Schools and code clubs need a small robot car that pupils build themselves, then program and drive. It is a robot car kit, sold from a catalogue of teaching equipment. It must turn on the spot in a taped lane, cross the edge of a play mat, follow a line, look around for obstacles and obey a phone or an infrared handset. Schools may later add a tilt movement for the obstacle sensor.

Pupils assemble it with screwdrivers, small spanners and a hex key; work that needs a bench is done beforehand. The cells come out without tools and are charged elsewhere. Pulling one connector must stop the car. It runs indoors on dry floors at 10 to 35 °C.

It must accept the schools' protected 18650 cells, 18.4 mm in diameter and 65 to 71 mm long, 2,000 mAh each. It must also take controllers and plug-on boards of the Arduino Uno pattern, 68.6 x 53.4 mm.

The maker is a small kit firm with general machining, cutting, printing, moulding and electronics benches. Its suppliers cover sheet metal, castings, rubber, springs, finishes and catalogue parts.

| Need | Target or limit |
|---|---|
| Yearly volume | 5,000 kits |
| Mass, ready to run | at most 500 g |
| Circle swept when turning, leads included | at most 250 mm |
| Height, leads included | at most 200 mm |
| Speed on a level floor | at least 0.15 m/s |
| Mat edge to cross | 2 mm |
| Supply; normal draw | 7.4 V; 2.2 W |
| Running time per charge | at least 4 h |
| Obstacle sensing | 0.1 to 2 m, 80° to each side |
| Line to follow | black 19 mm tape on white |
| Phone range | at least 5 m |
| Handling force on body or sensor | 10 N, any direction |

**Design reasoning**

**What the lane, the mat and the lesson ask**

1. *Load cases.* At 500 g the car weighs 4.9 N. The hardest drive case is a tyre climbing the 2 mm edge; the hardest structural case is the 10 N hand force. Four hours at 2.2 W takes 8.8 Wh. One cell holds 7.4 Wh, so two are needed, and in series they give the 7.4 V.

**Turning inside 250 mm**

2. *Two wheels on one axle, driven separately.* A steered car with a 100 mm wheelbase and 30° of lock turns at a radius of 100/tan 30° = 173 mm, which is too wide. Here the wheels stand in windows in a 120 mm disc, so no tyre passes its edge.

3. *Two decks.* Driver, cell holder and controller cover about 10,100 mm². A 120 mm disc without its wheel windows has 9,400 mm². A single deck is therefore too small even before the sensor is placed. Power goes below, control and sensor above.

**Keeping the tyres on the floor**

4. *Two ball casters at different heights.* The cells put the centre of mass an estimated 8 mm behind the axle. A single front caster would let the tail drop. Two casters at floor level would lift the tyres at a mat edge. So the rear ball, 49 mm behind the axle, touches the floor, and the front one, 49 mm ahead, hangs 2.2 mm clear. When the rear ball climbs 2 mm, the front one keeps 0.2 mm, less twice the tyres' sag. Spacers at the rear and pairs of nuts in front set these heights without adjustment.

**A gearmotor that reaches into its wheel**

5. *Torque.* The tyres carry 5/6 of the weight, 2.04 N each. A 42 mm wheel climbing 2 mm has a lever of √(21² − 19²) = 8.9 mm, so it needs 0.018 N m. The chosen N20 gearmotor, 119:1 and 100 rpm at 6 V, is rated at 0.025 N m and stalls at 0.1. A 200 rpm version would have about half the torque, so the climb would exceed its rating. The bridge leaves 5.6 V, hence 93 rpm and 0.2 m/s.

6. *Grip.* The same climb needs a friction coefficient of 8.9/19 = 0.47, so the ABS hub carries a lugged natural rubber tyre.

7. *Overhang.* The hub is hollow towards the motor and wraps round the gearbox. The tyre's middle is then only 3 mm outside the gearbox face, and 2.04 N puts just 6 N mm on the plain bushes. An ABS saddle clamps each motor under the deck with two M2 screws.

**A 40 mm gap that lets the cells out**

8. *Cells.* They lie side by side at the back in an open polypropylene holder. To leave, a cell must rise over the 19.5 mm end wall, which puts its top 37.9 mm above the deck. The 40 mm brass pillars allow this, if the cell is drawn about 3 mm back to pass a nut under the upper deck; with 35 mm ones, a cell lifted level would strike the upper deck. The front cell moves over to the rear bay first, since a pillar stands in its way. The bays are 74.4 mm long inside. With 1 mm less, a 71 mm cell would press its spring solid; a 65 mm cell is still pressed 0.6 × (12 − 8.2) = 2.3 N.

9. *Decks.* Both are one part in 3 mm cast acrylic, so the upper one has windows it does not need. Across the rear lead slot, 37 mm remains between the windows. With 10 N at the rear edge, 39 mm away, the stress there is 390/(37 × 3²/6) = 7 MPa. The strip outside each wheel window is weaker, since it narrows to 4.3 mm at the corners: 10 N at its middle gives about (10 × 44/8)/(4.3 × 3²/6) = 9 MPa. The sheet bears about 70, but these sums leave out the peaks at the slot and window corners.

**A head that looks both ways**

10. *Pan.* One ultrasonic module on a 9 g servo replaces several fixed sensors. The servo stands upside down with its horn keyed into the base, so its case turns with the sensor. The head's inertia is about 1.2 × 10⁻⁵ kg m²; at 200 rad/s² it needs 0.0024 N m, against 0.05 rated. The output gear and the servo's case are the bearing. Two ABS cradle halves trap the servo's tabs and carry an eye and a pivot for a later tilt stage, which has still to be designed.

11. *Line.* Three reflective sensors hang 11 mm apart, with their lenses 7.4 mm above the floor. On a centred 19 mm tape the outer two look 1.5 mm beyond its edges, so a small drift shows at once.

**Stopping the car by one connector**

12. *Supply.* Holder leads run to a 5.5 x 2.1 barrel plug in the controller, and a second pair runs on to the driver. Pulling the plug alone would leave the driver live. Its inlet therefore has a transistor switch that conducts only while the controller supplies 5 V, behind a 1.1 A resettable fuse. A USB lead would wake it again, so the stop is the red plug on the shield, through which the switch gets that 5 V. With it out, a 10 kΩ resistor at the switch's input holds the switch open, and the wheels stop. The servo has a resettable fuse of its own on the shield, which holds 0.25 A and trips at 0.5 A. Scanning draws 0.35 A at 5 V, of which the other loads take 0.15 A and the servo 0.2 A; stalled, it draws 0.55 A. The red plug also fits the wrong way round and then shorts the 5 V, so the shield's analogue pins, where it sits, are fed through a second fuse of this kind. Their loads are part of the 0.15 A, and a short draws at least the 0.7 A that the regulator gives when the servo starts.

13. *Leads.* Four of the five ribbons to the lower deck hang behind the holder and run forward under that deck; the driver's two then rise through its slot. The fifth, for the middle floor sensor, drops through slots in both decks. None crosses the gap above the cells. Motor leads come up through the wheel windows. The servo and sensor leads have free loops for the pan.

**Making 5,000 a year**

- Decks: laser-cut with the protective paper on. No tool is needed, and window corners are rounded because acrylic cracks at sharp ones.
- Pillars: hexagon brass bar, turned and tapped.
- Hubs, saddles, holder, pan base and cradles: injection moulded, with 0.6 to 1° of draft, and 3° where mould halves shut along a face.
- Tyres: pressed in a mould and stripped off a core.
- Heat sink: sawn from an extrusion, tapped and anodised black.
- Series link: stamped brass, nickel-plated.
- Boards: etched FR4, with parts placed and soldered.
- Bought: gearmotors, casters, servo, ultrasonic and radio modules, cells, contacts, connectors, ties and fasteners.

**Putting it together, and taking it apart**

1. Stretch the tyres over the hubs, lay the motors in their saddles and push the wheels on.
2. Bolt drives and casters to the lower deck. The holder follows, since it covers the rear caster's screws.
3. Add floor sensors and driver, and wire them while they are open to reach.
4. Build the head, then fit it with receiver, pillars, controller and shield to the loose upper deck, while both faces are open.
5. Join the decks with four screws from below. Plug in the leads and radio, then the cells, then the power plug.

Once the leads are unplugged, the same four screws open the car for service.

**Check against the brief**

The model that follows still lacks the cell strap and the pan clutch named below. Both of these, the stress at the decks' corners, the missed 2.2 W and the trial of the servo's fuse hold up the release.

- 5,000 kits: met; every process suits this number.
- Mass: estimated at 450 g; to be tested on scales.
- Swept circle: met, about 205 of 250 mm. The power leads reach furthest.
- Height: met, about 165 of 200 mm over the highest wire loop.
- Speed: met at 7.4 V, 0.2 m/s by calculation against 0.15; to be tested on nearly empty cells.
- 2 mm edge: to be tested. The torque suffices, but the hollow tyres' sag can use up the 0.2 mm left at the front ball. If it does, shorter spacers must replace the nuts above that caster.
- 7.4 V: met. 2.2 W: missed in steady scanning, which alone takes 0.35 A × 7.4 V = 2.6 W. Pauses that bring the average down have to be worked out with the motors' draw, and the buyer asked whether an average will do.
- Running time: to be tested with the draw. At 2.2 W it is 14.8/2.2 = 6.7 h; four hours allow 3.7 W.
- Sensing angle: the head turns 90° to each side; whether its own lead stays out of the sensor's view at the far left is to be tested; if not, its loop needs a guide. Sensing distance: to be tested.
- Line: to be tested on school floors.
- Phone range and infrared handset: to be tested.
- Pupils' tools: met. The screws take a screwdriver or hex key, the nuts 4 and 5.5 mm spanners; riveting and soldering are bench work.
- Programming: by USB, with the radio unplugged, since both use D0 and D1.
- 10 N: met by the pillars; even one alone would see 10 × 20 = 200 N mm, about 150 MPa in its M3 screws, which bear over 300. Open for the decks until their corner peaks are worked out; larger radii may be needed. The servo is overloaded: a side push at the sensor's front gives 10 N × 39 mm = 0.39 N m, and it stalls at 0.15. The pan needs a slipping clutch. The head's ties and small screws and the motors' shafts are to be tested.
- Cells changed without tools, and Uno-pattern boards: met. Cells of 18.4 mm by 65 to 71 mm: met; the seats are 18.7 mm across, and the longest cell leaves its spring 1 mm of travel.
- Stop by one connector: met by the red plug on the shield. Pulled, it cuts off the driver, USB lead or not. The wheels then stop, though the head can still turn until the barrel plug and any USB lead are out. How quickly a pupil finds and grips the red plug is to be tested, and so is the fuse that must trip when it is put back the wrong way round.
- 10 to 35 °C: to be tested, above all at the controller's regulator; if that overheats, the servo needs its own 5 V supply.

I accept these weak spots, except those that hold up the release:

- The rigid casters can lift the tyres at the foot of a ramp steeper than about 2.2 in 49, or 1:22.
- The holder's lips may lose a cell in a hard fall upside down. A loose lithium cell can short and burn, so a strap that opens by hand must hold both down. Where it is anchored, clear of the ribbons and the rear caster's spacers, and how it closes have to be worked out.
- There is no hand switch.
- Only 4.3 mm of acrylic remains outside each window corner.
- If the head is held fast, the controller's regulator can reach its thermal limit. It could burn a pupil unless the servo's fuse trips first. The fuse's own resistance lowers the stall current, and cold raises its limit. Whether it trips on a held head at 10 °C, but not while scanning at 35 °C, is to be tested; otherwise a current limiter must replace it.

design.py (build123d, millimetres) builds the pieces and their assembly, and ends with product, the parts list, where each made piece names the folder of its shop programs. Its other words: bodies: what moves as one, the first standing still; joins: how the copies of a body hold; joints: a tree, each at 0 in the pose drawn; couples: gears, screws, belts and cables; rolls: how it runs on the floor; cables: drawn only; order: each copy with the way it comes from, and how far; show: about six seconds of the product at work; slack: loose by nature, but captive; along: threaded on before the wire is fixed; yearly: how many are made in a year; spec: the ratings, loads, sizes and flows of such a product; drives: what moves each axis; tools: tool points with their payload; unit: two parts of one bought reducer or screw. Part 1 of 3:

FILE: design.py
"""Two driven wheels, two ball casters and a panning ultrasonic head on two round decks.

+x is the robot's left, -y is forward, z is up.
"""

import math

from build123d import *


# Fasteners
M3, M3_CLEAR, M3_CORE, M3_NUT_H, M3_LOCK_H = 3, 3.2, 2.5, 2.4, 4
M2, M2_CLEAR, M2_NUT_H, M2_LOCK_H = 2, 2.2, 1.6, 2.2
M3_WIDE, M2_WIDE = 3.4, 2.4  # ISO 273 medium, for cut and pressed sheet
PAN_HEADS = {2: (4, 1.6), 3: (5.6, 2.4)}  # ISO 7045: across, high
TAPPING_HEADS = {2: (3.8, 1.66), 2.2: (4.2, 1.83), 2.9: (5.5, 2.4)}
BUTTON_D, BUTTON_H = 5.7, 1.65  # ISO 7380 M3
SPACER_D, SPACER_H = 6, 3
DRAFT, FINE_DRAFT, ROOT_R = 1, 0.6, 0.5
SHUT_DRAFT = 3  # of faces along which the halves of a mould shut on each other

# Wheels
WHEEL_D, TYRE_W, WHEEL_X = 42, 18, 40.5
AXLE_Z = WHEEL_D / 2
TYRE_SHOULDER, TYRE_WALL, TYRE_GRIP = 4.5, 2.8, 0.8
BEAD_H, BEAD_W = 1.6, 4
LUGS, TREAD_DEPTH, GROOVE_W, ZIGZAG_W, ZIGZAG = 18, 1.2, 1.8, 1.1, 0.8
GROOVE_BOW = ((ZIGZAG, 0), (5, -0.9), (10, 1.2))  # across and along the tread
HUB_D, HUB_W, HUB_WALL = 26, 15, 1.5
LAND_D, LAND_W = 28, 10  # keeps the tyre's beads apart
HUB_BOSS_D, HUB_PLAY, HUB_LEAD = 6.4, 0.1, 0.3  # the bore is a slip fit on the shaft's whole flat
RIB_L, RIB_CRUSH, RIB_ANGLES = 3, 0.1, (210, 330)  # two crush ribs press the shaft onto its flat; the wheel pushes on with 30 to 55 N
HUB_TEETH, HUB_TOOTH_H, HUB_GAP = 12, 2, 3
SLIT_W, SLIT_L = 1, 7.5

# N20 gearmotor
MOTOR_W, MOTOR_H, GEARBOX_L, CAN_L, CAP_L = 12, 10, 9, 14, 1
MOTOR_X = 37.5  # the gearbox's face
SHAFT_D, SHAFT_FLAT, SHAFT_L, SHAFT_SHOULDER = 3, 2.5, 10, 0.8
HUB_BOSS_END = MOTOR_X + SHAFT_SHOULDER - WHEEL_X  # the hub stops where the flat ends
PLATE_T, PLATE_ZS = 0.8, (-0.8, -6, -9)
POST_D, POST_AT = 2.6, (3.7, -3)
GEAR_R, PINION_R, GEAR_PIN_D, GEAR_PIN_AT = 2.8, 0.85, 0.8, (3.1, 2)  # pitch cylinders of four stages
STAGE = 3.3
TAG_X, TAG_L = 3.5, 2

# Motor saddle; its screws' heads lie under the driver
SADDLE_L, SADDLE_WALL, SADDLE_LIP, SADDLE_PLAY, SADDLE_NOTCH = 19, 1.5, 1.2, 0.1, 7.6
SADDLE_NIP = 0.2  # the ears stand this far off the deck, so that the screws squeeze the motor
SADDLE_DEEP = MOTOR_H - SADDLE_NIP
SADDLE_H, SADDLE_R = SADDLE_DEEP + SADDLE_WALL, 1
EAR_X, EAR_Y, EAR_W, EAR_T = 22, 10, 5, 2.5

# Decks: one part, used below and above
DECK_D, DECK_T = 120, 3
DECK_Z = AXLE_Z + MOTOR_H / 2
DECK_TOP = DECK_Z + DECK_T
WINDOW_W, WINDOW_L, WINDOW_R, CUT_R = 22, 44, 1, 0.4  # square corners are rounded, since acrylic cracks at them
PILLAR_X, PILLAR_YS = 46, (-29, 31)
SLOT_X, SLOT_L = 16, 10
CASTER_Y, CASTER_SCREW_X = 49, 19
CORNER_HOLE, CORNER_HOLE_D = (36.5, -42), 4  # the front right one takes the infrared receiver
ROW_Y, ROW_PITCH, SPARE_D = -42.5, 11, 3
SPARE_HOLE = (25, -19)
LEAD_SLOTS = ((0, 21, 22, 4), (0, -12, 9, 4))  # x, y, long, wide: the ribbons' plugs pass

# Pillars
PILLAR_AF, LONG_PILLAR, SHORT_PILLAR = 4.7, 40, 10
PILLAR_BORE, PILLAR_THREAD, PILLAR_CHAMFER = 8, 6.5, 0.3
STUD_L, RELIEF_D, RELIEF_W = 6, 2.3, 1.2
UPPER_Z = DECK_TOP + LONG_PILLAR
UPPER_TOP = UPPER_Z + DECK_T

# Ball caster
BALL_D, CUP_D, CUP_LIP_Z, FLANGE_Z, FLANGE_T, FLANGE_D, FLANGE_END_D = 15, 23, 3.5, 18, 1, 28, 8
FLANGE_TOP = FLANGE_Z + FLANGE_T
CASTER_SPACER = DECK_Z - FLANGE_TOP  # the rear caster is bolted up against two spacers
FRONT_LIFT = CASTER_SPACER - 2 * M3_NUT_H  # the front one against pairs of nuts: the tyres still bear when a ball climbs a 2 mm mat
CASTERS = {"front": (-CASTER_Y, FRONT_LIFT), "rear": (CASTER_Y, 0)}  # y and lift; the rear one is under the cells

# Cell holder for two 18650 cells
CELL_D, CELL_Y, GUARD_T = 18.4, 9.85, 4
CELL_L = 65 + GUARD_T  # each cell has a protection board and a button top; the bays take 65 to 71
HOLDER_L, HOLDER_W, HOLDER_H, HOLDER_Y, HOLDER_R = 78, 41.4, 19.5, 43, 2
HOLDER_FLOOR, HOLDER_END, HOLDER_SIDE = 2, 1.8, 1.4
BED_H, BED_W, BED_XS = 1.1, 1, (4, 31)  # ribs that carry the cells
CELL_Z = HOLDER_FLOOR + BED_H + CELL_D / 2
LIP_BARB, LIP_TOP_W, LIP_X, LIP_L, NOTCH_Z, LIP_WINDOW = 2, 0.8, 18.5, 22, 15.5, 4.5
DIVIDER_T, DIVIDER_H, DIVIDER_L = 1.2, 11, 64  # it keeps each cell under its lips
HOLDER_SCREW_X, BOSS_D, BOSS_H, BOSS_PILOT = 26, 5.8, 5.8, 2.3  # blind bosses for two tapping screws from below
POCKET_D, POCKET_H, POCKET_SKIN = 6.4, 1.8, 1.2  # closed pockets over the heads of the rear caster's screws
OUTLET_W, OUTLET_H, OUTLET_L = 6, 5, 4  # the leads leave at the foot of the left end
RECESS_D, RECESS = 8.5, 0.5
RIVET_D, RIVET_HOLE, RIVET_ROLL_D = 3, 3.1, 4.6
PLUS_D, PLUS_H, PLUS_RIM_D, PLUS_RIM_H = 5.5, 1.2, 8, 0.3
EYELET_D, EYELET_H = 5, 0.4
LINK_T, LINK_W, LINK_R = RECESS, 8, 3.9
SPRING_BASE_D, SPRING_TIP_D, SPRING_WIRE, SPRING_COILS, SPRING_FREE = 10.5, 6, 0.6, 3.5, 12  # 0.6 N/mm; the coils nest down to two wires
HOLDER_IN = HOLDER_L / 2 - HOLDER_END
SPRING_L = 2 * HOLDER_IN - PLUS_H - CELL_L

# Boards and 2.54 mm connectors
BOARD_T, PITCH, PIN, PIN_HOLE, PIN_GRIP = 1.6, 2.54, 0.64, 1, 0.04
STRIP_H, PIN_UP, PIN_DOWN, SOCKET_H, PLUG_H, JUMPER_H = 2.5, 6, 3, 8.5, 14, 6
ANGLE_SET = 1.5  # from an angled header's holes to its strip
POLE, TERMINAL_H, TERMINAL_DEEP, TERMINAL_HOLE, WIRE_Z = 5, 10, 7.6, 1.3, 3.4

# Motor driver; each connector is x, y, columns, rows
DRIVER_W, DRIVER_L, DRIVER_R, DRIVER_XY, DRIVER_HOLE = 54, 61, 2, (2.5, -11), (22, 26)
SIGNAL_HEADER, OPTION_HEADER, SELECT_HEADER = (4.3, -25, 8, 1), (22, -12.5, 2, 6), (-15.5, -22, 2, 1)
TERMINAL_Y, MOTOR_TERMINAL_XS, SUPPLY_TERMINAL_X = 20.5, (13.5, -11.5), 1
BRIDGE_Y, BRIDGE_ROWS, BRIDGE_BACK = -5.5, 5.08, 9.6  # Multiwatt-15, from its front row of leads
BRIDGE_W, BRIDGE_T, BRIDGE_H, BRIDGE_LIFT, TAB_T, TAB_TOP, TAB_HOLE_Z = 20, 4.6, 10.7, 4.5, 1.6, 22, 19
SINK_W, SINK_H, SINK_PLATE, SINK_FRONT, SINK_REAR, FIN_T, FINS = 23, 24, 3, 6.4, 6.6, 1.1, 6
CHANNEL_DEEP, CHANNEL_LIP = 2.2, 0.8  # the outer gaps hold channels for solder pins

# Controller, to the Arduino Uno R3 outline and header pattern
UNO_L, UNO_W, UNO_XY, UNO_TURN = 68.6, 53.4, (43.5, 51.8), 188  # it lies 8 degrees askew, with its sockets to the left
UNO_OUTLINE = ((0, 0), (66, 0), (66, 2.5), (UNO_L, 5.1), (UNO_L, 37.9), (66, 40.4), (66, 51.9), (64.5, UNO_W), (0, UNO_W))
UNO_SCREWS, UNO_FREE_HOLE = ((13.97, 2.54), (66.04, 35.56), (66.04, 7.62)), (15.24, 50.8)
UNO_HEADERS = {"high": (30.23, 50.8, 10, 1), "low": (54.61, 50.8, 8, 1), "power": (36.83, 2.54, 8, 1), "analogue": (57.15, 2.54, 6, 1)}
USB_XY, USB_W, USB_H, USB_MOUTH, USB_BACK = (8.7, 38.1), 12, 10.8, 15, -1.5  # USB type B
USB_SHELL, USB_DEEP, USB_SEAM = 0.5, 8.5, 2
USB_PINS, USB_LUGS = ((0, 1.25), (0, -1.25), (2, -1.25), (2, 1.25)), ((4.71, 6.02), (4.71, -6.02))
JACK_XY, JACK_W, JACK_H, JACK_MOUTH, JACK_BACK, JACK_AXIS = (10.2, 7.6), 9, 10.8, -13.7, 0.8, 6.3  # 5.5 x 2.1 barrel
JACK_LUGS = ((0, 0, 90), (-6, 0, 90), (-3, -4.7, 0))
BARREL_D, BARREL_BORE, BARREL_L, GRIP_D, GRIP_L, TAIL_L = 5.5, 2.1, 9.5, 10.5, 21, 13

# Sensor shield, in the controller's coordinates
SHIELD_W, SHIELD_XY, SHIELD_R = 57, (39.9, 26.2), 1
DIGITAL_FIELD, ANALOGUE_FIELD = (44.45, 33, 16, 3), (42, 13.5, 6, 3)
SONAR_HEADER, SERVO_SELECT, RADIO_SOCKET = (21.5, 33, 1, 4), (26.5, 8.5, 1, 2), (56, 26, 4, 1)
SHIELD_TERMINAL = (17, 3.5)
RADIO_W, RADIO_L = 15.2, 35.7

# Floor sensors and infrared receiver, from their screw holes
FLOOR_Y, FLOOR_W, FLOOR_FRONT, FLOOR_REAR, FLOOR_HEADER = -24.5, 10.4, -11.5, 17, (0, 15, 3, 1)
OPTIC_Y, CLIP_Y, CLIP_HOLE = -7.2, 1.9, 2.5  # a TCRT5000 and the holes for its clips; its lenses are 7.4 above the floor
RECEIVER_W, RECEIVER_FRONT, RECEIVER_REAR, RECEIVER_HEADER = 13, -4, 19, (0, 17, 3, 1)
MODULE_R = 1

# Pan base, from the pan axis
PAN_Y, PAN = -38, 35
BASE_Z = UPPER_TOP + SHORT_PILLAR
BASE_W, BASE_L, BASE_T, BASE_R, BASE_SKIN, BASE_RIM, BASE_SHIFT = 33, 37, 3, 3, 1.8, 1.6, 4.5
BASE_HOLES = [(x, BASE_SHIFT + y) for x in (13.5, -13.5) for y in (-15.5, 15.5)]
PAN_CUP_D, PAN_CUP_H, PAN_CUP_WALL, HORN_SEAT, HORN_PLAY, HORN_ACCESS = 23.5, 7.5, 1.6, 1.2, 0.1, 5
HORN_Z = BASE_Z + BASE_T
HORN_ARMS, HORN_T, HORN_HUB_D, HORN_H, HORN_SCREW_Y = ((4.8, 19), (16, 4)), 1.5, 7, 4.5, 7

# 9 g servo, upside down; heights from the tip of its spline
SERVO_Z = HORN_Z + HORN_T
SERVO_W, SERVO_REAR, SERVO_FRONT, SERVO_H = 12.2, -6, 17, 30
TOWER_Z, TOWER_D, CASE_Z, LUG_Z, LUG_T, LUG_OUT = 3.3, 11.8, 7.3, 11.6, 2.5, 4.5
SPLINE_D, SPLINE_TEETH = 4.8, 20
SERVO_SEAMS, SEAM_W, CASE_SCREW_D, CASE_SCREW_H, CASE_SCREW_IN = (16, 25.5), 0.2, 2.2, 0.8, 1.8

# Cradle: forward of the pan axis, above the tip of the spline, outward from the split
CRADLE_REAR, CRADLE_FRONT, CRADLE_LOW, CRADLE_TOP, CRADLE_SIDE, CRADLE_R = -13, 24, 9.8, 21.5, 8, 1.5
CRADLE_PLAY, SHELF_T, CHEEK_IN, CHEEK_T, CHEEK_SET = 0.1, 1.8, 14.5, 2, 0.2
CRADLE_NIP = 0.1  # each half ends this short of the split, so that the screws squeeze the servo
CRADLE_SCREWS, CRADLE_PILOT, CRADLE_CLEAR = ((-9.6, 17.2), (20.6, 17.2)), 1.7, 2.4
EYE_AT, EYE_D, EYE_BORE, EYE_OUT, KNEE = (28.5, 37.5), 10, 7, 2.5, (13, 41)
CHEEK_WINDOW = ((-1, 24.5), (18.5, 24.5), (18.5, 35.5), (13.5, 35.5))
LINK_HOLES, LINK_HOLE_D = ((21.5, 38), (17.5, 38)), 1.5
PIVOT_BOSS_D, PIVOT_BOSS_H, PIVOT_D, PIVOT_H = 7, 1, 4, 3

# Ultrasonic module, pins upward
SONAR_W, SONAR_H, SONAR_Z, SONAR_CHIP = 45, 20, 22, 1.6
SONAR_BACK = CRADLE_FRONT + SONAR_CHIP
CAN_D, CAN_H, CAN_X, MESH_D, SONAR_PINS_Y = 16, 12, 13, 12.6, 7.5
TIE_D = 1.1

# Where the assemblies stand
SIDES = (1, -1)
DRIVER_AT = Pos(*DRIVER_XY, DECK_TOP + SPACER_H)
HOLDER_AT = Pos(0, HOLDER_Y, DECK_TOP)
UNO_AT = Pos(*UNO_XY, UPPER_TOP + SPACER_H) * Rot(0, 0, UNO_TURN)
SHIELD_AT = UNO_AT * Pos(0, 0, BOARD_T + SOCKET_H + STRIP_H)
RECEIVER_AT = Pos(-CORNER_HOLE[0], CORNER_HOLE[1], UPPER_TOP + SPACER_H)
FLOOR_ATS = [Pos(k * ROW_PITCH, FLOOR_Y, DECK_Z - SHORT_PILLAR) * Rot(0, 180, 0) for k in (1, 0, -1)]
HEAD_AT = Pos(0, PAN_Y, SERVO_Z) * Rot(0, 0, PAN)
CRADLE_AT = HEAD_AT * Location(Plane((0, 0, 0), x_dir=(0, -1, 0), z_dir=(-1, 0, 0)))
SONAR_AT = HEAD_AT * Pos(0, -SONAR_BACK, SONAR_Z) * Rot(90, 0, 0)
SONAR_HEADER_AT = SONAR_AT * Pos(0, SONAR_PINS_Y, 0) * Rot(0, 180, 0)
MOTOR_ATS = [Location(Plane((s * MOTOR_X, 0, AXLE_Z), x_dir=(0, s, 0), z_dir=(s, 0, 0))) for s in SIDES]
WHEEL_ATS = [at * Pos(0, 0, WHEEL_X - MOTOR_X) for at in MOTOR_ATS]
JACK_AT = UNO_AT * Pos(*JACK_XY, BOARD_T)
PLUG_AT = JACK_AT * Pos(JACK_MOUTH, 0, JACK_AXIS) * Rot(0, -90, 0)
FLIP = Rot(180, 0, 0)
STANDING = (Align.CENTER, Align.CENTER, Align.MIN)


def spot(at, x=0, y=0, z=0):
    """The point x, y, z of the frame at."""
    return (at * Pos(x, y, z)).position


def plan(at, x=0, y=0):
    return tuple(spot(at, x, y))[:2]


def both(x, y):
    return [(x, y), (-x, y)]


def pins(x, y, columns, rows, pitch=PITCH):
    """The pins of a connector about x, y, column by column."""
    return [(x + (c - (columns - 1) / 2) * pitch, y + (r - (rows - 1) / 2) * pitch) for c in range(columns) for r in range(rows)]


def slope(height, angle=DRAFT):
    return height * math.tan(math.radians(angle))


PILLARS = [xy for y in PILLAR_YS for xy in both(PILLAR_X, y)]
HEAD_PILLARS = [(x, PAN_Y + y) for x, y in BASE_HOLES]
FLOOR_PILLARS = [plan(at) for at in FLOOR_ATS]
SADDLE_SCREWS = [(s * EAR_X, y) for s in SIDES for y in (EAR_Y, -EAR_Y)]
CASTER_SCREWS = both(CASTER_SCREW_X, -CASTER_Y) + both(CASTER_SCREW_X, CASTER_Y)
HOLDER_SCREWS = both(HOLDER_SCREW_X, HOLDER_Y)
POCKETS = both(CASTER_SCREW_X, CASTER_Y - HOLDER_Y)
CASE_SCREWS = [xy for y in (CASE_SCREW_IN - SERVO_FRONT, -SERVO_REAR - CASE_SCREW_IN) for xy in both(SERVO_W / 2 - CASE_SCREW_IN, y)]
DRIVER_HOLES = [(sx * DRIVER_HOLE[0], sy * DRIVER_HOLE[1]) for sx in SIDES for sy in SIDES]
DRIVER_SCREWS = [plan(DRIVER_AT, s * DRIVER_HOLE[0], s * DRIVER_HOLE[1]) for s in (-1, 1)]
UPPER_SCREWS = [plan(UNO_AT, *xy) for xy in UNO_SCREWS] + [plan(RECEIVER_AT)]
BRIDGE_LEADS = [((k - 7) * PITCH / 2, BRIDGE_ROWS * (k % 2)) for k in range(15)]
DRIVER_TERMINALS = [(x, TERMINAL_Y, 2, 1, POLE) for x in MOTOR_TERMINAL_XS] + [(SUPPLY_TERMINAL_X, TERMINAL_Y, 3, 1, POLE)]

# What the laser cuts out of a deck: holes by diameter, and openings as x, y, across, along, corner
DECK_HOLES = {
    M3_WIDE: [*PILLARS, *HEAD_PILLARS[1::2], *FLOOR_PILLARS, *(xy for screw in DRIVER_SCREWS for xy in both(*screw)), *UPPER_SCREWS[:3], *HOLDER_SCREWS],
    M2_WIDE: SADDLE_SCREWS,
    SPARE_D: [(k * ROW_PITCH, ROW_Y) for k in (-1, 0, 1)] + both(*SPARE_HOLE),
    CORNER_HOLE_D: [xy for s in SIDES for xy in both(CORNER_HOLE[0], s * CORNER_HOLE[1])],
}
DECK_OPENINGS = [*((s * SLOT_X, y, SLOT_L, M3_WIDE, CUT_R) for s in SIDES for y in (-CASTER_Y, CASTER_Y)), *((*slot, CUT_R) for slot in LEAD_SLOTS),
                 *((s * WHEEL_X, 0, WINDOW_W, WINDOW_L, WINDOW_R) for s in SIDES)]


# Chassis


def make_deck():
    with BuildPart() as deck:
        with BuildSketch():
            Circle(DECK_D / 2)
            for x, y, across, along, corner in DECK_OPENINGS:
                with Locations((x, y)):
                    RectangleRounded(across, along, corner, mode=Mode.SUBTRACT)
            for d, places in DECK_HOLES.items():
                with Locations(*places):
                    Circle(d / 2, mode=Mode.SUBTRACT)
        extrude(amount=DECK_T)
    return deck.part


def hex_blank(length):
    """Hexagon bar with both ends chamfered."""
    corner = PILLAR_AF / math.sqrt(3)
    with BuildPart() as blank:
        with BuildSketch():
            RegularPolygon(corner, 6)
        extrude(amount=length)
        with BuildSketch(Plane.XZ):
            Polygon((0, 0), (corner - PILLAR_CHAMFER, 0), (corner + PILLAR_CHAMFER, 2 * PILLAR_CHAMFER), (corner + PILLAR_CHAMFER, length - 2 * PILLAR_CHAMFER), (corner - PILLAR_CHAMFER, length), (0, length), align=None)
        revolve(axis=Axis.Z, mode=Mode.INTERSECT)
    return blank.part


def tapped_end():
    """A blind M3 hole along +z, with the drill's point."""
    with BuildPart() as hole:
        with BuildSketch(Plane.XZ):
            Polygon((0, 0), (M3 / 2, 0), (M3 / 2, PILLAR_THREAD), (M3_CORE / 2, PILLAR_THREAD), (M3_CORE / 2, PILLAR_BORE), (0, PILLAR_BORE + slope(M3_CORE / 2, 31)), align=None)
        revolve(axis=Axis.Z)
    return hole.part


def make_long_pillar():
    with BuildPart() as pillar:
        add(hex_blank(LONG_PILLAR))
        with Locations(Location(), Pos(0, 0, LONG_PILLAR) * FLIP):
            add(tapped_end(), mode=Mode.SUBTRACT)
    return pillar.part


def make_short_pillar():
    with BuildPart() as pillar:
        add(hex_blank(SHORT_PILLAR))
        with BuildSketch(Plane.XZ):  # M3 stud with its relief
            Polygon((0, 0), (0, -STUD_L), (M3 / 2 - PILLAR_CHAMFER, -STUD_L), (M3 / 2, PILLAR_CHAMFER - STUD_L), (M3 / 2, -RELIEF_W), (RELIEF_D / 2, -RELIEF_W), (RELIEF_D / 2, 0), align=None)
        revolve(axis=Axis.Z)
        with Locations(Pos(0, 0, SHORT_PILLAR) * FLIP):
            add(tapped_end(), mode=Mode.SUBTRACT)
    return pillar.part


# Drive


def d_section(play=0):
    """The N20 gearmotor's 3 mm D-shaft."""
    with BuildSketch() as section:
        Circle((SHAFT_D + play) / 2)
        with Locations((0, SHAFT_FLAT - SHAFT_D / 2)):
            Rectangle(2 * SHAFT_D, SHAFT_D, align=(Align.CENTER, Align.MIN), mode=Mode.SUBTRACT)
    return section.sketch


def make_hub():
    r, land, face = HUB_D / 2, LAND_D / 2, HUB_W / 2
    floor, back, lean = face - HUB_WALL, -face - HUB_TOOTH_H / 2, slope(HUB_W / 2)
    with BuildPart() as hub:
        with BuildSketch(Plane.XZ) as section:
            Polygon((0, face), (0, HUB_BOSS_END), (HUB_BOSS_D / 2 - lean, HUB_BOSS_END), (HUB_BOSS_D / 2, floor), (r - HUB_WALL - lean, floor), (r - HUB_WALL + lean, back),
                    (r - lean / 2, back), (r, -LAND_W / 2), (land - lean, -LAND_W / 2), (land, 0), (land - lean, LAND_W / 2), (r, LAND_W / 2), (r - lean / 2, face), align=None)
            fillet(section.vertices().group_by(Axis.Y)[-1].sort_by(Axis.X)[-1], ROOT_R)
            fillet(section.vertices().filter_by_position(Axis.Y, floor - 0.1, floor + 0.1), ROOT_R)
        revolve(axis=Axis.Z)
        with BuildSketch(Plane.XY.offset(HUB_BOSS_END)):
            add(d_section(HUB_PLAY))
        extrude(amount=HUB_W, mode=Mode.SUBTRACT)
        chamfer(hub.faces().filter_by(Plane.XY).sort_by_distance((0, 0, HUB_BOSS_END))[0].inner_wires()[0].edges(), HUB_LEAD)
        with BuildSketch(Plane.XY.offset(face - RIB_L)):
            for angle in RIB_ANGLES:
                with PolarLocations((SHAFT_D + HUB_PLAY) / 2, 1, angle):
                    RegularPolygon(RIB_CRUSH + HUB_PLAY / 2, 4)
        extrude(amount=RIB_L)
        with BuildSketch(Plane.XY.offset(floor)):  # the slit marks the shaft's flat
            with Locations((0, SLIT_L / 2)):
                SlotOverall(SLIT_L, SLIT_W, rotation=90)
        extrude(amount=HUB_WALL, mode=Mode.SUBTRACT)
        with BuildSketch(Plane.XY.offset(back)):  # teeth for an optional wheel encoder
            with PolarLocations(r, HUB_TEETH):
                Rectangle(3 * HUB_WALL, HUB_GAP)
        extrude(amount=HUB_TOOTH_H, taper=3, mode=Mode.SUBTRACT)
    return hub.part


def tread_grooves():
    """Two staggered rows of bowed grooves and the zigzag between them."""
    r, step = WHEEL_D / 2, math.pi * (WHEEL_D - TREAD_DEPTH) / LUGS / 2
    with BuildPart() as grooves:
        for side in SIDES:
            with BuildSketch(Plane((r - TYRE_SHOULDER, 0, 0), x_dir=(0, 0, 1), z_dir=(1, 0, 0)), mode=Mode.PRIVATE) as groove:
                with BuildLine(mode=Mode.PRIVATE) as bow:
                    ThreePointArc(*((side * across, along) for across, along in GROOVE_BOW))
                SlotArc(bow.edge(), GROOVE_W)
                SlotCenterPoint((0, step / 2), (-side * ZIGZAG, step), ZIGZAG_W)
            cutter = extrude(groove.sketch, amount=TYRE_SHOULDER + 1, dir=(1, 0, 0), mode=Mode.PRIVATE)
            with PolarLocations(0, LUGS, start_angle=(1 - side) * 90 / LUGS):
                add(cutter)
        with BuildSketch(Plane.XZ) as floor:
            Rectangle(r - TREAD_DEPTH, TYRE_W + 2, align=(Align.MIN, Align.CENTER))
            fillet(floor.vertices().group_by(Axis.X)[-1], TYRE_SHOULDER)
        revolve(axis=Axis.Z, mode=Mode.SUBTRACT)
    return grooves.part


def tyre_room():
    """The air inside the tyre and the hub's place."""
    bore, crown, half = (HUB_D - TYRE_GRIP) / 2, WHEEL_D / 2 - TYRE_WALL, TYRE_W / 2
    with BuildPart() as room:
        with BuildSketch(Plane.XZ) as section:
            Polygon((0, 0), (crown, 0), (crown, half - TYRE_WALL), (bore + 1.5 * BEAD_H, half - TYRE_WALL), (bore + BEAD_H, half - BEAD_W), (bore, half - BEAD_W), (bore, HUB_W / 2), (bore + 0.5, half), (0, half), align=None)
            fillet(section.vertices().group_by(Axis.X)[-1].sort_by(Axis.Y)[-1], TYRE_SHOULDER / 2)
            mirror(about=Plane.XZ)
        revolve(axis=Axis.Z)
    return room.part


def make_tyre():
    with BuildPart() as tyre:
        Cylinder(WHEEL_D / 2, TYRE_W)
        fillet(tyre.edges().filter_by(GeomType.CIRCLE), TYRE_SHOULDER)
        add(tread_grooves(), mode=Mode.SUBTRACT)
        add(tyre_room(), mode=Mode.SUBTRACT)
    return tyre.part


def saddle_side():
    """Both ends lean, since the mould shuts across their openings."""
    front, lean = SADDLE_PLAY + SADDLE_LIP, slope(SADDLE_H, SHUT_DRAFT)
    with BuildSketch(Plane.XZ) as side:
        Polygon((-SADDLE_L - lean, 0), (front + lean, 0), (front, SADDLE_H), (-SADDLE_L, SADDLE_H), align=None)
    return side.sketch


def make_saddle():
    """x runs outward from the gearbox's face, z away from the deck."""
    inside, ear_x = MOTOR_W / 2 + SADDLE_PLAY, EAR_X - MOTOR_X
    lean, axis = slope(SADDLE_DEEP, FINE_DRAFT), SADDLE_DEEP - MOTOR_H / 2
    with BuildPart() as saddle:
        extrude(saddle_side(), amount=MOTOR_W, both=True)
        with BuildSketch(Plane.YZ):
            Trapezoid(2 * (inside + SADDLE_WALL + lean), SADDLE_H, 90 - FINE_DRAFT, align=(Align.CENTER, Align.MIN))
        extrude(amount=2 * SADDLE_L, both=True, mode=Mode.INTERSECT)
        fillet(saddle.edges().group_by(Axis.Z)[1], SADDLE_R)
        fillet(saddle.faces().sort_by(Axis.Z)[-1].edges(), 0.6)
        with BuildSketch():
            with Locations((ear_x, 0)):
                SlotCenterToCenter(2 * EAR_Y, EAR_W, rotation=90)
        extrude(amount=EAR_T, taper=DRAFT)
        with BuildSketch():  # pocket for the 10 x 12 gearbox of an N20
            with Locations((-GEARBOX_L / 2, 0)):
                Rectangle(GEARBOX_L + 2 * (SADDLE_PLAY + lean), 2 * (inside + lean))
        extrude(amount=SADDLE_DEEP, taper=FINE_DRAFT, mode=Mode.SUBTRACT)
        with BuildSketch(Plane.YZ.offset(-GEARBOX_L)):  # bed for its can
            with Locations((0, axis)):
                Circle(inside)
            Rectangle(2 * MOTOR_W, SADDLE_DEEP, align=(Align.CENTER, Align.MIN), mode=Mode.INTERSECT)
            Polygon((-inside - lean / 2, 0), (inside + lean / 2, 0), (inside, axis), (-inside, axis), align=None)
        extrude(amount=-SADDLE_L, mode=Mode.SUBTRACT)
        with BuildSketch(Plane.YZ):  # notch for the hub's boss
            with Locations((0, axis)):
                Circle(SADDLE_NOTCH / 2)
            Polygon((-SADDLE_NOTCH / 2 - 3 * lean, 0), (SADDLE_NOTCH / 2 + 3 * lean, 0), (SADDLE_NOTCH / 2, axis), (-SADDLE_NOTCH / 2, axis), align=None)
        extrude(amount=2 * SADDLE_LIP, mode=Mode.SUBTRACT)
        with Locations((ear_x, EAR_Y), (ear_x, -EAR_Y)):
            Cylinder(M2_CLEAR / 2, EAR_T, align=STANDING, mode=Mode.SUBTRACT)
    return saddle.part


# Supply


def lip_cores():
    """The steel that forms the lips' undersides through windows in the floor."""
    seat, tip = CELL_D / 2 + 0.15, CELL_Y + CELL_D / 2 - LIP_BARB
    rise = math.sqrt(seat**2 - (tip - CELL_Y) ** 2)
    with BuildPart() as cores:
        with BuildSketch():
            with Locations(*both(LIP_X, 0)):
                Rectangle(LIP_L + 2 * slope(HOLDER_H, 3), 2 * HOLDER_W)
        extrude(amount=HOLDER_H, taper=3)
        with BuildSketch(Plane.YZ):
            with BuildLine():
                Polyline((tip, CELL_Z + rise), (tip - 1, CELL_Z + rise), (tip - LIP_WINDOW + 1, 0), (CELL_Y + seat + 2 * slope(CELL_Z, FINE_DRAFT), 0), (CELL_Y + seat, CELL_Z))
                RadiusArc((CELL_Y + seat, CELL_Z), (tip, CELL_Z + rise), -seat)
            make_face()
            mirror(about=Plane.YZ)
        extrude(amount=HOLDER_L, both=True, mode=Mode.INTERSECT)
    return cores.part


def contact_seats(side, length):
    """Recesses in an end wall: two for washers on the left, and one for the series link on the right."""
    with BuildPart() as seats:
        with BuildSketch(Plane.YZ.offset(side * (HOLDER_L / 2 - RECESS))):
            with Locations(*(both(CELL_Y, CELL_Z) if side > 0 else [(0, CELL_Z)])):
                Circle(RECESS_D / 2) if side > 0 else SlotCenterToCenter(2 * CELL_Y, RECESS_D)
        extrude(amount=side * length)
    return seats.part


def floor_cores():
    """The steel that forms the screws' pilots, the pockets and the leads' outlet from below."""
    with BuildPart() as cores:
        with BuildSketch(Plane.XZ, mode=Mode.PRIVATE) as pilot:
            Polygon((0, 0), (BOSS_PILOT / 2 + 0.4, 0), (BOSS_PILOT / 2, 0.4), (BOSS_PILOT / 2, BOSS_H), (0.5, BOSS_H + 1.3), (0, BOSS_H + 1.3), align=None)
        pin = revolve(pilot.sketch, axis=Axis.Z, mode=Mode.PRIVATE)
        with Locations(*both(HOLDER_SCREW_X, 0)):
            add(pin)
        with BuildSketch():
            with Locations(*POCKETS):
                Circle(POCKET_D / 2)
        extrude(amount=POCKET_H, taper=DRAFT)
        with BuildSketch():
            with Locations((HOLDER_L / 2, 0)):
                Rectangle(2 * OUTLET_L, OUTLET_W)
        extrude(amount=OUTLET_H, taper=3)
    return cores.part


def make_holder():
    half, tip = HOLDER_W / 2, CELL_Y + CELL_D / 2 - LIP_BARB
    lean = slope(CELL_Z, FINE_DRAFT)
    with BuildPart() as holder:
        with BuildSketch():
            RectangleRounded(HOLDER_L + 2 * lean, HOLDER_W + 2 * lean, HOLDER_R)
        extrude(amount=HOLDER_H, taper=FINE_DRAFT)
        with BuildSketch(Plane.YZ):  # the sides curl in over the cells; their lips are short
            with BuildLine():
                RadiusArc((half + 0.1, CELL_Z + 1), (tip + LIP_TOP_W, HOLDER_H), -CELL_D / 2)
                Polyline((tip + LIP_TOP_W, HOLDER_H), (half + 1, HOLDER_H), (half + 1, CELL_Z + 1), (half + 0.1, CELL_Z + 1))
            make_face()
            mirror(about=Plane.YZ)
        extrude(amount=HOLDER_L, both=True, mode=Mode.SUBTRACT)
        with BuildSketch(Plane.XY.offset(HOLDER_FLOOR)):  # room for two 18650 cells
            Rectangle(2 * (HOLDER_IN - lean), 2 * (half - HOLDER_SIDE - lean))
        room = extrude(amount=HOLDER_H, taper=-FINE_DRAFT, mode=Mode.PRIVATE)
        with BuildSketch(Plane.XY.offset(NOTCH_Z), mode=Mode.PRIVATE) as notches:
            Rectangle(2 * (HOLDER_IN - 1), 2 * HOLDER_W)
        with BuildPart(mode=Mode.SUBTRACT):
            add(room.fillet(ROOT_R, room.edges().filter_by_position(Axis.Z, 0, HOLDER_H)))
            extrude(notches.sketch, amount=HOLDER_H, taper=-DRAFT)
            with BuildSketch(Plane.XY.offset(HOLDER_FLOOR)):
                with Locations(*((sx * LIP_X, sy * (tip + 5 - lean)) for sx in SIDES for sy in SIDES)):
                    Rectangle(LIP_L, 10)
            extrude(amount=HOLDER_H, taper=FINE_DRAFT, mode=Mode.SUBTRACT)
        add(lip_cores(), mode=Mode.SUBTRACT)
        with BuildSketch(Plane.XY.offset(HOLDER_FLOOR)):
            Rectangle(DIVIDER_L, DIVIDER_T)
        extrude(amount=DIVIDER_H, taper=FINE_DRAFT)
        with BuildSketch(Plane.XY.offset(HOLDER_FLOOR)):
            with Locations(*(xy for x in BED_XS for xy in both(x, 0))):
                Rectangle(BED_W, 2 * CELL_Y + 6)
        extrude(amount=BED_H)
        with BuildSketch(Plane.XY.offset(HOLDER_FLOOR)):
            with Locations(*POCKETS):
                Circle(POCKET_D / 2 + POCKET_SKIN)
        extrude(amount=POCKET_H + POCKET_SKIN - HOLDER_FLOOR)
        with BuildSketch(Plane.XZ, mode=Mode.PRIVATE) as section:
            Polygon((0, HOLDER_FLOOR), (BOSS_D / 2 + lean, HOLDER_FLOOR), (BOSS_D / 2, BOSS_H), (0.9, BOSS_H + 2.8), (0, BOSS_H + 2.8), align=None)
        boss = revolve(section.sketch, axis=Axis.Z, mode=Mode.PRIVATE)
        with Locations(*both(HOLDER_SCREW_X, 0)):
            add(boss)
        add(floor_cores(), mode=Mode.SUBTRACT)
        for side in SIDES:
            add(contact_seats(side, HOLDER_END), mode=Mode.SUBTRACT)
        with BuildSketch(Plane.YZ):
            with Locations(*both(CELL_Y, CELL_Z)):
                Circle(RIVET_HOLE / 2)
        extrude(amount=HOLDER_L, both=True, mode=Mode.SUBTRACT)
    return holder.part


def make_link():
    """Joins the two cells in series."""
    with BuildPart() as link:
        with BuildSketch():
            RectangleRounded(2 * CELL_Y + LINK_W, LINK_W, LINK_R)
            with Locations(*both(CELL_Y, 0)):
                Circle(RIVET_HOLE / 2, mode=Mode.SUBTRACT)
        extrude(amount=LINK_T)
    return link.part


# Boards


def bare_board(outline, holes, slots=()):
    """holes: places by diameter; slots: x, y and angle of 3 x 1 lug slots."""
    with BuildPart() as board:
        with BuildSketch():
            add(outline)
            for d, places in holes:
                with Locations(*places):
                    Circle(d / 2, mode=Mode.SUBTRACT)
            for x, y, angle in slots:
                with Locations((x, y)):
                    SlotOverall(3, 1, rotation=angle, mode=Mode.SUBTRACT)
        extrude(amount=BOARD_T)
    return board.part


def card(x, y, across, along, corner):
    with BuildSketch() as outline:
        with Locations((x, y)):
            RectangleRounded(across, along, corner)
    return outline.sketch


def make_driver_board():
    leads = [*pins(*SIGNAL_HEADER), *pins(*OPTION_HEADER), *pins(*SELECT_HEADER), *((x, BRIDGE_Y + y) for x, y in BRIDGE_LEADS)]
    return bare_board(card(0, 0, DRIVER_W, DRIVER_L, DRIVER_R), [(M3_CLEAR, DRIVER_HOLES), (PIN_HOLE, leads), (TERMINAL_HOLE, [xy for t in DRIVER_TERMINALS for xy in pins(*t)])])


def make_controller_board():
    with BuildSketch() as outline:
        Polygon(*UNO_OUTLINE, align=None)
    usb = lambda places: [(USB_XY[0] - x, USB_XY[1] - y) for x, y in places]
    holes = [(M3_CLEAR, [*UNO_SCREWS, UNO_FREE_HOLE]), (PIN_HOLE, [xy for h in UNO_HEADERS.values() for xy in pins(*h)] + usb(USB_PINS)), (2.3, usb(USB_LUGS))]
    return bare_board(outline.sketch, holes, [(JACK_XY[0] + x, JACK_XY[1] + y, angle) for x, y, angle in JACK_LUGS])


def make_shield_board():
    leads = [xy for h in (*UNO_HEADERS.values(), DIGITAL_FIELD, ANALOGUE_FIELD, SONAR_HEADER, SERVO_SELECT, RADIO_SOCKET) for xy in pins(*h)]
    return bare_board(card(*SHIELD_XY, SHIELD_W, SHIELD_W, SHIELD_R), [(M3_CLEAR, [UNO_FREE_HOLE]), (PIN_HOLE, leads), (TERMINAL_HOLE, pins(*SHIELD_TERMINAL, 1, 2, POLE))])


def make_floor_sensor():
    return bare_board(card(0, (FLOOR_FRONT + FLOOR_REAR) / 2, FLOOR_W, FLOOR_REAR - FLOOR_FRONT, MODULE_R),
                      [(M3_CLEAR, [(0, 0)]), (PIN_HOLE, pins(*FLOOR_HEADER)), (CLIP_HOLE, [(0, OPTIC_Y + s * CLIP_Y) for s in SIDES])])


def make_receiver_board():
    return bare_board(card(0, (RECEIVER_FRONT + RECEIVER_REAR) / 2, RECEIVER_W, RECEIVER_REAR - RECEIVER_FRONT, MODULE_R), [(M3_CLEAR, [(0, 0)]), (PIN_HOLE, pins(*RECEIVER_HEADER))])


def sink_outline():
    """The extruded section: the bridge lies on y = 0 between two flanges, the fins stand behind."""
    half, pitch, tips, lip = SINK_W / 2, (SINK_W - FIN_T) / (FINS - 1), SINK_PLATE + SINK_REAR, SINK_PLATE + CHANNEL_DEEP
    outline = [(-half, tips), (-half, -SINK_FRONT), (FIN_T - half, -SINK_FRONT), (FIN_T - half, 0), (half - FIN_T, 0), (half - FIN_T, -SINK_FRONT), (half, -SINK_FRONT), (half, tips)]
    for k in range(FINS - 1):
        near, far = half - FIN_T - k * pitch, half - (k + 1) * pitch
        wall = [(0, tips), *([(0, lip + CHANNEL_LIP), (CHANNEL_LIP, lip + CHANNEL_LIP), (CHANNEL_LIP, lip), (0, lip)] if k in (0, FINS - 2) else []), (0, SINK_PLATE)]
        outline += [(near - x, y) for x, y in wall] + [(far + x, y) for x, y in reversed(wall)]
    return outline


def make_heat_sink():
    with BuildPart() as sink:
        with BuildSketch():
            Polygon(*sink_outline(), align=None)
        extrude(amount=SINK_H)
        with BuildSketch(Plane.XZ):
            with Locations((0, TAB_HOLE_Z)):
                Circle(M3 / 2)
        extrude(amount=-SINK_PLATE, mode=Mode.SUBTRACT)
    return sink.part


# Head


def horn_outline(play=0):
    with BuildSketch() as cross:
        Circle(HORN_HUB_D / 2 + play)
        for across, along in HORN_ARMS:
            RectangleRounded(across + 2 * play, along + 2 * play, 1.2)
    return cross.sketch


def make_pan_base():
    with BuildPart() as base:
        extrude(card(0, BASE_SHIFT, BASE_W, BASE_L, BASE_R), amount=BASE_T, taper=DRAFT)
        fillet(base.faces().sort_by(Axis.Z)[-1].edges(), 0.4)
        with BuildSketch():  # hollow underside with a boss at each corner
            add(card(0, BASE_SHIFT, BASE_W - 2 * BASE_RIM, BASE_L - 2 * BASE_RIM, 1))
            with Locations(*BASE_HOLES):
                Circle(BASE_R, mode=Mode.SUBTRACT)
        extrude(amount=BASE_T - BASE_SKIN, mode=Mode.SUBTRACT)
        with BuildSketch(Plane.XY.offset(BASE_T)):
            Circle(PAN_CUP_D / 2)
        extrude(amount=PAN_CUP_H, taper=DRAFT)
        with BuildSketch(Plane.XY.offset(BASE_T + HORN_SEAT)):
            Circle(PAN_CUP_D / 2 - PAN_CUP_WALL)
        extrude(amount=PAN_CUP_H, taper=-DRAFT, mode=Mode.SUBTRACT)
        fillet(base.edges().filter_by(GeomType.CIRCLE).filter_by(lambda rim: rim.is_closed and rim.center().Z < BASE_T + 2 * HORN_SEAT), ROOT_R)
        with BuildSketch(Plane.XY.offset(BASE_T)):  # the horn's cross keys into the cup's floor
            add(horn_outline(HORN_PLAY))
        extrude(amount=HORN_SEAT, mode=Mode.SUBTRACT)
        with BuildSketch():
            Circle(HORN_ACCESS / 2)
            with Locations((0, HORN_SCREW_Y), (0, -HORN_SCREW_Y)):
                Circle(M2_CLEAR / 2)
            with Locations(*BASE_HOLES):
                Circle(M3_CLEAR / 2)
        extrude(amount=BASE_T, mode=Mode.SUBTRACT)
    return base.part


def cradle_underside(z):
    """The point y, z on the underside of the box round the servo."""
    return CRADLE_LOW + slope(z - CRADLE_NIP, SHUT_DRAFT), z


def cradle_top(z):
    """The point y, z on the top of that box and of the shelf."""
    return CRADLE_TOP - slope(CHEEK_IN - z, SHUT_DRAFT), z


def cradle_half(screw_hole):
    """What both halves share: x forward, y up, z outward from the split."""
    middle, length, out = (CRADLE_REAR + CRADLE_FRONT) / 2, CRADLE_FRONT - CRADLE_REAR, CHEEK_IN + CHEEK_T
    under, brow, servo = CRADLE_TOP - SHELF_T, EYE_AT[1] + EYE_D / 2, SERVO_W / 2
    lean = slope(servo, FINE_DRAFT)
    with BuildPart() as half:
        with BuildSketch():
            with Locations((middle, CRADLE_TOP)):
                Rectangle(length, length)
        extrude(amount=out, taper=FINE_DRAFT)
        with BuildSketch(Plane.YZ):  # the box round the servo and the shelf above it; top and underside lean, since the mould shuts along them
            Polygon(cradle_underside(CRADLE_NIP), cradle_top(CRADLE_NIP), cradle_top(CHEEK_IN), (CRADLE_TOP, out), (under + slope(out - CRADLE_SIDE), out), (under, CRADLE_SIDE), cradle_underside(CRADLE_SIDE), align=None)
        extrude(amount=length, both=True, mode=Mode.INTERSECT)
        fillet(half.edges().group_by(Axis.Y)[1], CRADLE_R)
        with BuildSketch(Plane.XY.offset(CHEEK_IN)):  # the cheek, with the eye of a tilt stage; the ties draw the sensor board flat against its front edge
            Polygon((CRADLE_REAR + CHEEK_SET, CRADLE_TOP), (SONAR_BACK, CRADLE_TOP), (SONAR_BACK, EYE_AT[1]), EYE_AT, (EYE_AT[0] - 0.5, brow), KNEE, align=None)
            with Locations(EYE_AT):
                Circle(EYE_D / 2)
            with BuildSketch(mode=Mode.SUBTRACT) as window:
                Polygon(*CHEEK_WINDOW, align=None)
                fillet(window.vertices(), 0.6)
        extrude(amount=CHEEK_T)
        for reach, low, high in ((0, 0, brow), (LUG_OUT + 0.2, LUG_Z - CRADLE_PLAY, LUG_Z + LUG_T + CRADLE_PLAY)):  # seat of a 9 g servo, and slots for its lugs
            with BuildSketch():
                with Locations(((SERVO_REAR + SERVO_FRONT) / 2, (low + high) / 2)):
                    Rectangle(SERVO_FRONT - SERVO_REAR + 2 * (reach + CRADLE_PLAY + lean), high - low + 2 * lean)
            extrude(amount=servo, taper=FINE_DRAFT, mode=Mode.SUBTRACT)
        with Locations(*CRADLE_SCREWS):
            Cylinder(screw_hole / 2, CRADLE_SIDE, align=STANDING, mode=Mode.SUBTRACT)
    return half.part


def make_right_cradle():
    with BuildPart() as cradle:
        add(cradle_half(CRADLE_PILOT))
        with BuildSketch(Plane.XY.offset(CHEEK_IN + CHEEK_T)):
            with Locations(EYE_AT):
                Circle(EYE_D / 2)
        extrude(amount=EYE_OUT, taper=DRAFT)
        with BuildSketch(Plane.XY.offset(CHEEK_IN)):
            with Locations(EYE_AT):
                Circle(EYE_BORE / 2)
        extrude(amount=CHEEK_T + EYE_OUT, taper=-FINE_DRAFT, mode=Mode.SUBTRACT)
        with Locations(*((x, y, CHEEK_IN) for x, y in LINK_HOLES)):
            Cylinder(LINK_HOLE_D / 2, CHEEK_T, align=STANDING, mode=Mode.SUBTRACT)
    return cradle.part


def make_left_cradle():
    with BuildPart() as cradle:
        add(cradle_half(CRADLE_CLEAR))
        for d, height in ((PIVOT_BOSS_D, PIVOT_BOSS_H), (PIVOT_D, PIVOT_H)):
            with BuildSketch(Plane.XY.offset(CHEEK_IN + CHEEK_T)):
                with Locations(EYE_AT):
                    Circle(d / 2)
            extrude(amount=height, taper=DRAFT)
        mirror(about=Plane.XY, mode=Mode.REPLACE)
    return cradle.part


# Bought: fasteners


def block(x0, x1, y0, y1, z0, z1):
    return Pos(x0, y0, z0) * Solid.make_box(x1 - x0, y1 - y0, z1 - z0)


def rod(d, z0, z1, x=0, y=0):
    return Pos(x, y, z0) * Solid.make_cylinder(d / 2, z1 - z0)


def cross_screw(d, length, head_d, head_h, point, tip_d):
    with BuildPart() as screw:
        with BuildSketch(Plane.XZ):
            with BuildLine():
                Polyline((0.29 * head_d, head_h), (0, head_h), (0, -length), (tip_d / 2, -length), (d / 2, point - length), (d / 2, 0), (head_d / 2, 0), (head_d / 2, 0.45 * head_h))
                RadiusArc((head_d / 2, 0.45 * head_h), (0.29 * head_d, head_h), -0.4 * head_d)
            make_face()
        revolve(axis=Axis.Z)
        for plane in (Plane.XZ, Plane.YZ):
            with BuildSketch(plane):
                Polygon((-0.27 * head_d, head_h), (-0.08 * head_d, 0.35 * head_h), (0.08 * head_d, 0.35 * head_h), (0.27 * head_d, head_h), align=None)
            extrude(amount=0.06 * head_d, both=True, mode=Mode.SUBTRACT)
    return screw.part


def make_pan_screw(d, length):
    return cross_screw(d, length, *PAN_HEADS[d], 0.12 * d, 0.76 * d)


def make_tapping_screw(d, length):
    return cross_screw(d, length, *TAPPING_HEADS[d], 0.8 * d, 0.2 * d)


def make_button_screw(length):
    with BuildPart() as screw:
        with BuildSketch(Plane.XZ):
            with BuildLine():
                Polyline((1.2, BUTTON_H), (0, BUTTON_H), (0, -length), (1.15, -length), (M3 / 2, 0.35 - length), (M3 / 2, 0), (BUTTON_D / 2, 0), (BUTTON_D / 2, 0.25))
                RadiusArc((BUTTON_D / 2, 0.25), (1.2, BUTTON_H), -3)
            make_face()
        revolve(axis=Axis.Z)
        with BuildSketch(Plane.XY.offset(BUTTON_H)):
            RegularPolygon(1, 6, major_radius=False)
        extrude(amount=-1.1, mode=Mode.SUBTRACT)
    return screw.part


def make_nut(d, flats, height):
    with BuildPart() as nut:
        with BuildSketch():
            RegularPolygon(flats / 2, 6, major_radius=False)
        extrude(amount=height)
        with BuildSketch(Plane.XZ):
            Polygon((d / 2, 0), (flats / 2, 0), (0.6 * flats, 0.18 * height), (0.6 * flats, 0.82 * height), (flats / 2, height), (d / 2, height), align=None)
        revolve(axis=Axis.Z, mode=Mode.INTERSECT)
    return nut.part


def make_lock_nut(d, flats, hexagon, height):
    """ISO 10511, with its nylon insert."""
    with BuildPart() as nut:
        add(make_nut(d, flats, hexagon))
        with BuildSketch(Plane.XZ):
            Polygon((d / 2, hexagon), (0.475 * flats, hexagon), (0.4 * flats, height), (d / 2, height), align=None)
        revolve(axis=Axis.Z)
    return nut.part


def make_ring(d, height):
    """A spacer or washer for M3."""
    with BuildPart() as ring:
        with BuildSketch():
            Circle(d / 2)
            Circle(M3_CLEAR / 2, mode=Mode.SUBTRACT)
        extrude(amount=height)
    return ring.part


# Bought: cell contacts, from the inside of the holder's end wall


def rolled_shank():
    """The section of a semi-tubular rivet below its head, as set."""
    return [(0, -0.8), (1, -0.8), (1, -HOLDER_END - 0.3), (1.4, -HOLDER_END - 0.6), (1.9, -HOLDER_END - 0.6), (RIVET_ROLL_D / 2, -HOLDER_END), (RIVET_D / 2, -HOLDER_END)]


def make_contact_rivet():
    """Its domed head is the plus button, over which the cell slides home."""
    with BuildPart() as rivet:
        with BuildSketch(Plane.XZ):
            with BuildLine():
                Polyline((0, PLUS_H), *rolled_shank(), (RIVET_D / 2, 0), (PLUS_RIM_D / 2, 0), (PLUS_RIM_D / 2 - 2 * PLUS_RIM_H, PLUS_RIM_H), (PLUS_D / 2, PLUS_RIM_H))
                TangentArc((0, PLUS_H), (PLUS_D / 2, PLUS_RIM_H), tangent=(1, 0))
            make_face()
        revolve(axis=Axis.Z)
    return rivet.part

def make_spring_rivet():
    """Its flat head passes through the spring's tip and clamps the spring's eye."""
    top = SPRING_WIRE + EYELET_H
    with BuildPart() as rivet:
        with BuildSketch(Plane.XZ):
            Polygon((0, top), *rolled_shank(), (RIVET_D / 2, SPRING_WIRE), (EYELET_D / 2, SPRING_WIRE), (EYELET_D / 2, top), align=None)
        revolve(axis=Axis.Z)
    return rivet.part


def make_spring():
    """Conical, as the cell squeezes it: an eye for the rivet, a flat spiral out to the base, and coils that end in a flat half turn."""
    r, eye, base, tip = SPRING_WIRE / 2, (RIVET_HOLE + SPRING_WIRE) / 2, SPRING_BASE_D / 2, SPRING_TIP_D / 2
    way = []
    for step in range(-18, round(16 * SPRING_COILS) + 1):
        turns = step / 16
        out = min(max(1 + turns / 0.375, 0), 1)
        radius = eye + (base - eye) * math.sin(out * math.pi / 2) ** 2 + (tip - base) * max(turns, 0) / SPRING_COILS
        way.append(Vector(radius, 0, r + (SPRING_L - SPRING_WIRE) * min(max(turns, 0) / (SPRING_COILS - 0.5), 1)).rotate(Axis.Z, 360 * turns))
    with BuildPart() as spring:
        with BuildLine() as wire:
            Spline(*way)
        with BuildSketch(Plane(way[0], z_dir=wire.line % 0)):
            Circle(r)
        sweep(path=wire.line)
    return spring.part


# Bought: gearmotor, shaft along +z from the gearbox's face


def can_section(wall=0):
    with BuildSketch() as section:
        Circle(MOTOR_W / 2 - wall)
        Rectangle(MOTOR_W, MOTOR_H - 2 * wall, mode=Mode.INTERSECT)
    return section.sketch


def make_gearbox_frame():
    pin_x, pin_y = GEAR_PIN_AT
    with BuildPart() as frame:
        for z in PLATE_ZS:
            with BuildSketch(Plane.XY.offset(z)):
                RectangleRounded(MOTOR_W, MOTOR_H, 0.6)
            extrude(amount=PLATE_T)
        add([rod(3.9, 0, 0.6), *(rod(POST_D, -GEARBOX_L, 0, s * POST_AT[0], s * POST_AT[1]) for s in SIDES)])
        add([rod(SHAFT_D + 0.06, -PLATE_T, 0.6), rod(1.06, PLATE_ZS[1], PLATE_ZS[1] + PLATE_T), rod(2, PLATE_ZS[1], PLATE_ZS[1] + PLATE_T, pin_x, pin_y), rod(4, -GEARBOX_L, PLATE_T - GEARBOX_L),
             *(rod(1.6, -PLATE_T, 0, s * 4.5) for s in SIDES)], mode=Mode.SUBTRACT)
        add([rod(GEAR_PIN_D, -GEARBOX_L, 0, s * pin_x, s * pin_y) for s in SIDES])
    return frame.part


def make_gear_cluster(bore, low, high, wheel):
    with BuildPart() as cluster:
        add([rod(2 * GEAR_R, *wheel), rod(2 * PINION_R, low, high)])
        add(rod(bore + 0.06, low, high), mode=Mode.SUBTRACT)
    return cluster.part


def make_output_shaft():
    with BuildPart() as shaft:
        with BuildSketch(Plane.XY.offset(SHAFT_SHOULDER)):
            add(d_section())
        extrude(amount=SHAFT_L - SHAFT_SHOULDER)
        chamfer(shaft.faces().sort_by(Axis.Z)[-1].edges(), 0.25)
        add([rod(SHAFT_D, -1, SHAFT_SHOULDER), rod(2 * GEAR_R, -2.9, -0.85), rod(1, PLATE_ZS[1], -2.9)])
    return shaft.part


def make_motor_can():
    with BuildPart() as can:
        with BuildSketch(Plane.XY.offset(-GEARBOX_L)):
            add(can_section())
        extrude(amount=-CAN_L)
        add(rod(4, -GEARBOX_L, PLATE_T - GEARBOX_L))
        with BuildSketch(Plane.XY.offset(-GEARBOX_L - 0.6)):
            add(can_section(0.6))
        extrude(amount=-CAN_L, mode=Mode.SUBTRACT)
        add(rod(1.06, -GEARBOX_L - 1, 0), mode=Mode.SUBTRACT)
    return can.part


def make_motor_magnet():
    with BuildPart() as magnet:
        with BuildSketch(Plane.XY.offset(-GEARBOX_L - 1.5)):
            add(can_section(0.6))
            Circle(4.15, mode=Mode.SUBTRACT)
            with Locations((2, 0)):
                Rectangle(MOTOR_W, MOTOR_H, align=(Align.MIN, Align.CENTER), mode=Mode.INTERSECT)
        extrude(amount=-9)
    return magnet.part


def make_motor_rotor():
    """Three wound poles, the commutator and the pinion."""
    end = -GEARBOX_L - CAN_L
    with BuildPart() as rotor:
        with BuildSketch(Plane.XY.offset(-GEARBOX_L - 2.5)):
            Circle(3.95)
            with PolarLocations(3.5, 3):
                Rectangle(3.6, 1, mode=Mode.SUBTRACT)
        extrude(amount=-7)
        add([rod(5.6, -GEARBOX_L - 11, -GEARBOX_L - 1.2), rod(2.2, end + 0.05, -GEARBOX_L - 11), rod(1, end - 2, -7), rod(2 * PINION_R, -8.15, -6.6)])
    return rotor.part


def make_motor_cap():
    end = -GEARBOX_L - CAN_L
    with BuildPart() as cap:
        with BuildSketch(Plane.XY.offset(end)):
            add(can_section())
        extrude(amount=-CAP_L)
        add(rod(5, end - CAP_L - 1.3, end))
        add([rod(1.06, end - 3, end), *(block(s * TAG_X - 0.15, s * TAG_X + 0.15, -0.75, 0.75, end - CAP_L, end) for s in SIDES)], mode=Mode.SUBTRACT)
    return cap.part


def make_motor_brush():
    """Solder tag and brush in one strip."""
    end = -GEARBOX_L - CAN_L
    with BuildPart() as brush:
        add([block(TAG_X - 0.15, TAG_X + 0.15, -0.75, 0.75, end - CAP_L - TAG_L, end + 1.8), block(1.12, TAG_X, -0.1, 0.1, end + 0.8, end + 1.8)])
    return brush.part


# Bought: caster, cell, servo


def make_caster_cup():
    r, centre = CUP_D / 2, BALL_D / 2
    with BuildPart() as cup:
        with BuildSketch(Plane.XZ):
            with BuildLine():
                Polyline((r, CUP_LIP_Z + 6), (r, FLANGE_TOP + 0.6))
                ThreePointArc((r, FLANGE_TOP + 0.6), (r - 0.7, FLANGE_TOP + 1.3), (r - 1.4, FLANGE_TOP + 0.6))
                Polyline((r - 1.4, FLANGE_TOP + 0.6), (r - 1.4, FLANGE_Z - 2.5), (r - 2.4, FLANGE_Z - 2.5))
                RadiusArc((r - 2.4, FLANGE_Z - 2.5), (0, FLANGE_TOP + 0.6), -12)
                Polyline((0, FLANGE_TOP + 0.6), (0, CUP_LIP_Z), (r - 4.5, CUP_LIP_Z))
                RadiusArc((r - 4.5, CUP_LIP_Z), (r, CUP_LIP_Z + 6), -6.5)
            make_face()
        revolve(axis=Axis.Z)
        with BuildSketch(Plane.XY.offset(FLANGE_Z)):
            lean = math.asin((FLANGE_D - FLANGE_END_D) / 2 / CASTER_SCREW_X)
            wide, end = (Vector(math.sin(lean), math.cos(lean)) * d / 2 for d in (FLANGE_D, FLANGE_END_D))
            with BuildLine():
                ThreePointArc((-wide.X, wide.Y), (0, FLANGE_D / 2), wide)
                for s in SIDES:
                    Line((s * wide.X, wide.Y), (s * (CASTER_SCREW_X + end.X), end.Y))
                    RadiusArc((s * (CASTER_SCREW_X + end.X), end.Y), (s * (CASTER_SCREW_X + FLANGE_END_D / 2), 0), s * FLANGE_END_D / 2)
                mirror(about=Plane.XZ)
            make_face()
            Circle(r - 0.5, mode=Mode.SUBTRACT)
        extrude(amount=FLANGE_T)
        add([rod(M3_WIDE, FLANGE_Z, FLANGE_TOP, s * CASTER_SCREW_X) for s in SIDES], mode=Mode.SUBTRACT)
        with Locations((0, 0, centre)):
            Sphere(centre + 0.04, mode=Mode.SUBTRACT)
    return cup.part


def make_caster_ball():
    with BuildPart() as ball:
        Sphere(BALL_D / 2)
    return ball.part


def make_cell():
    with BuildPart() as cell:
        Cylinder(CELL_D / 2, CELL_L - 1.2, align=STANDING)
        chamfer(cell.edges().filter_by(GeomType.CIRCLE), 0.4)
        Cylinder(3.3, CELL_L, align=STANDING)
        fillet(cell.edges().sort_by(Axis.Z)[-1], 0.5)
    return cell.part


def spline_section():
    with BuildSketch() as section:
        Polygon(*(Vector(SPLINE_D / 2 - 0.25 * (k % 2), 0).rotate(Axis.Z, 180 * k / SPLINE_TEETH) for k in range(2 * SPLINE_TEETH)), align=None)
    return section.sketch
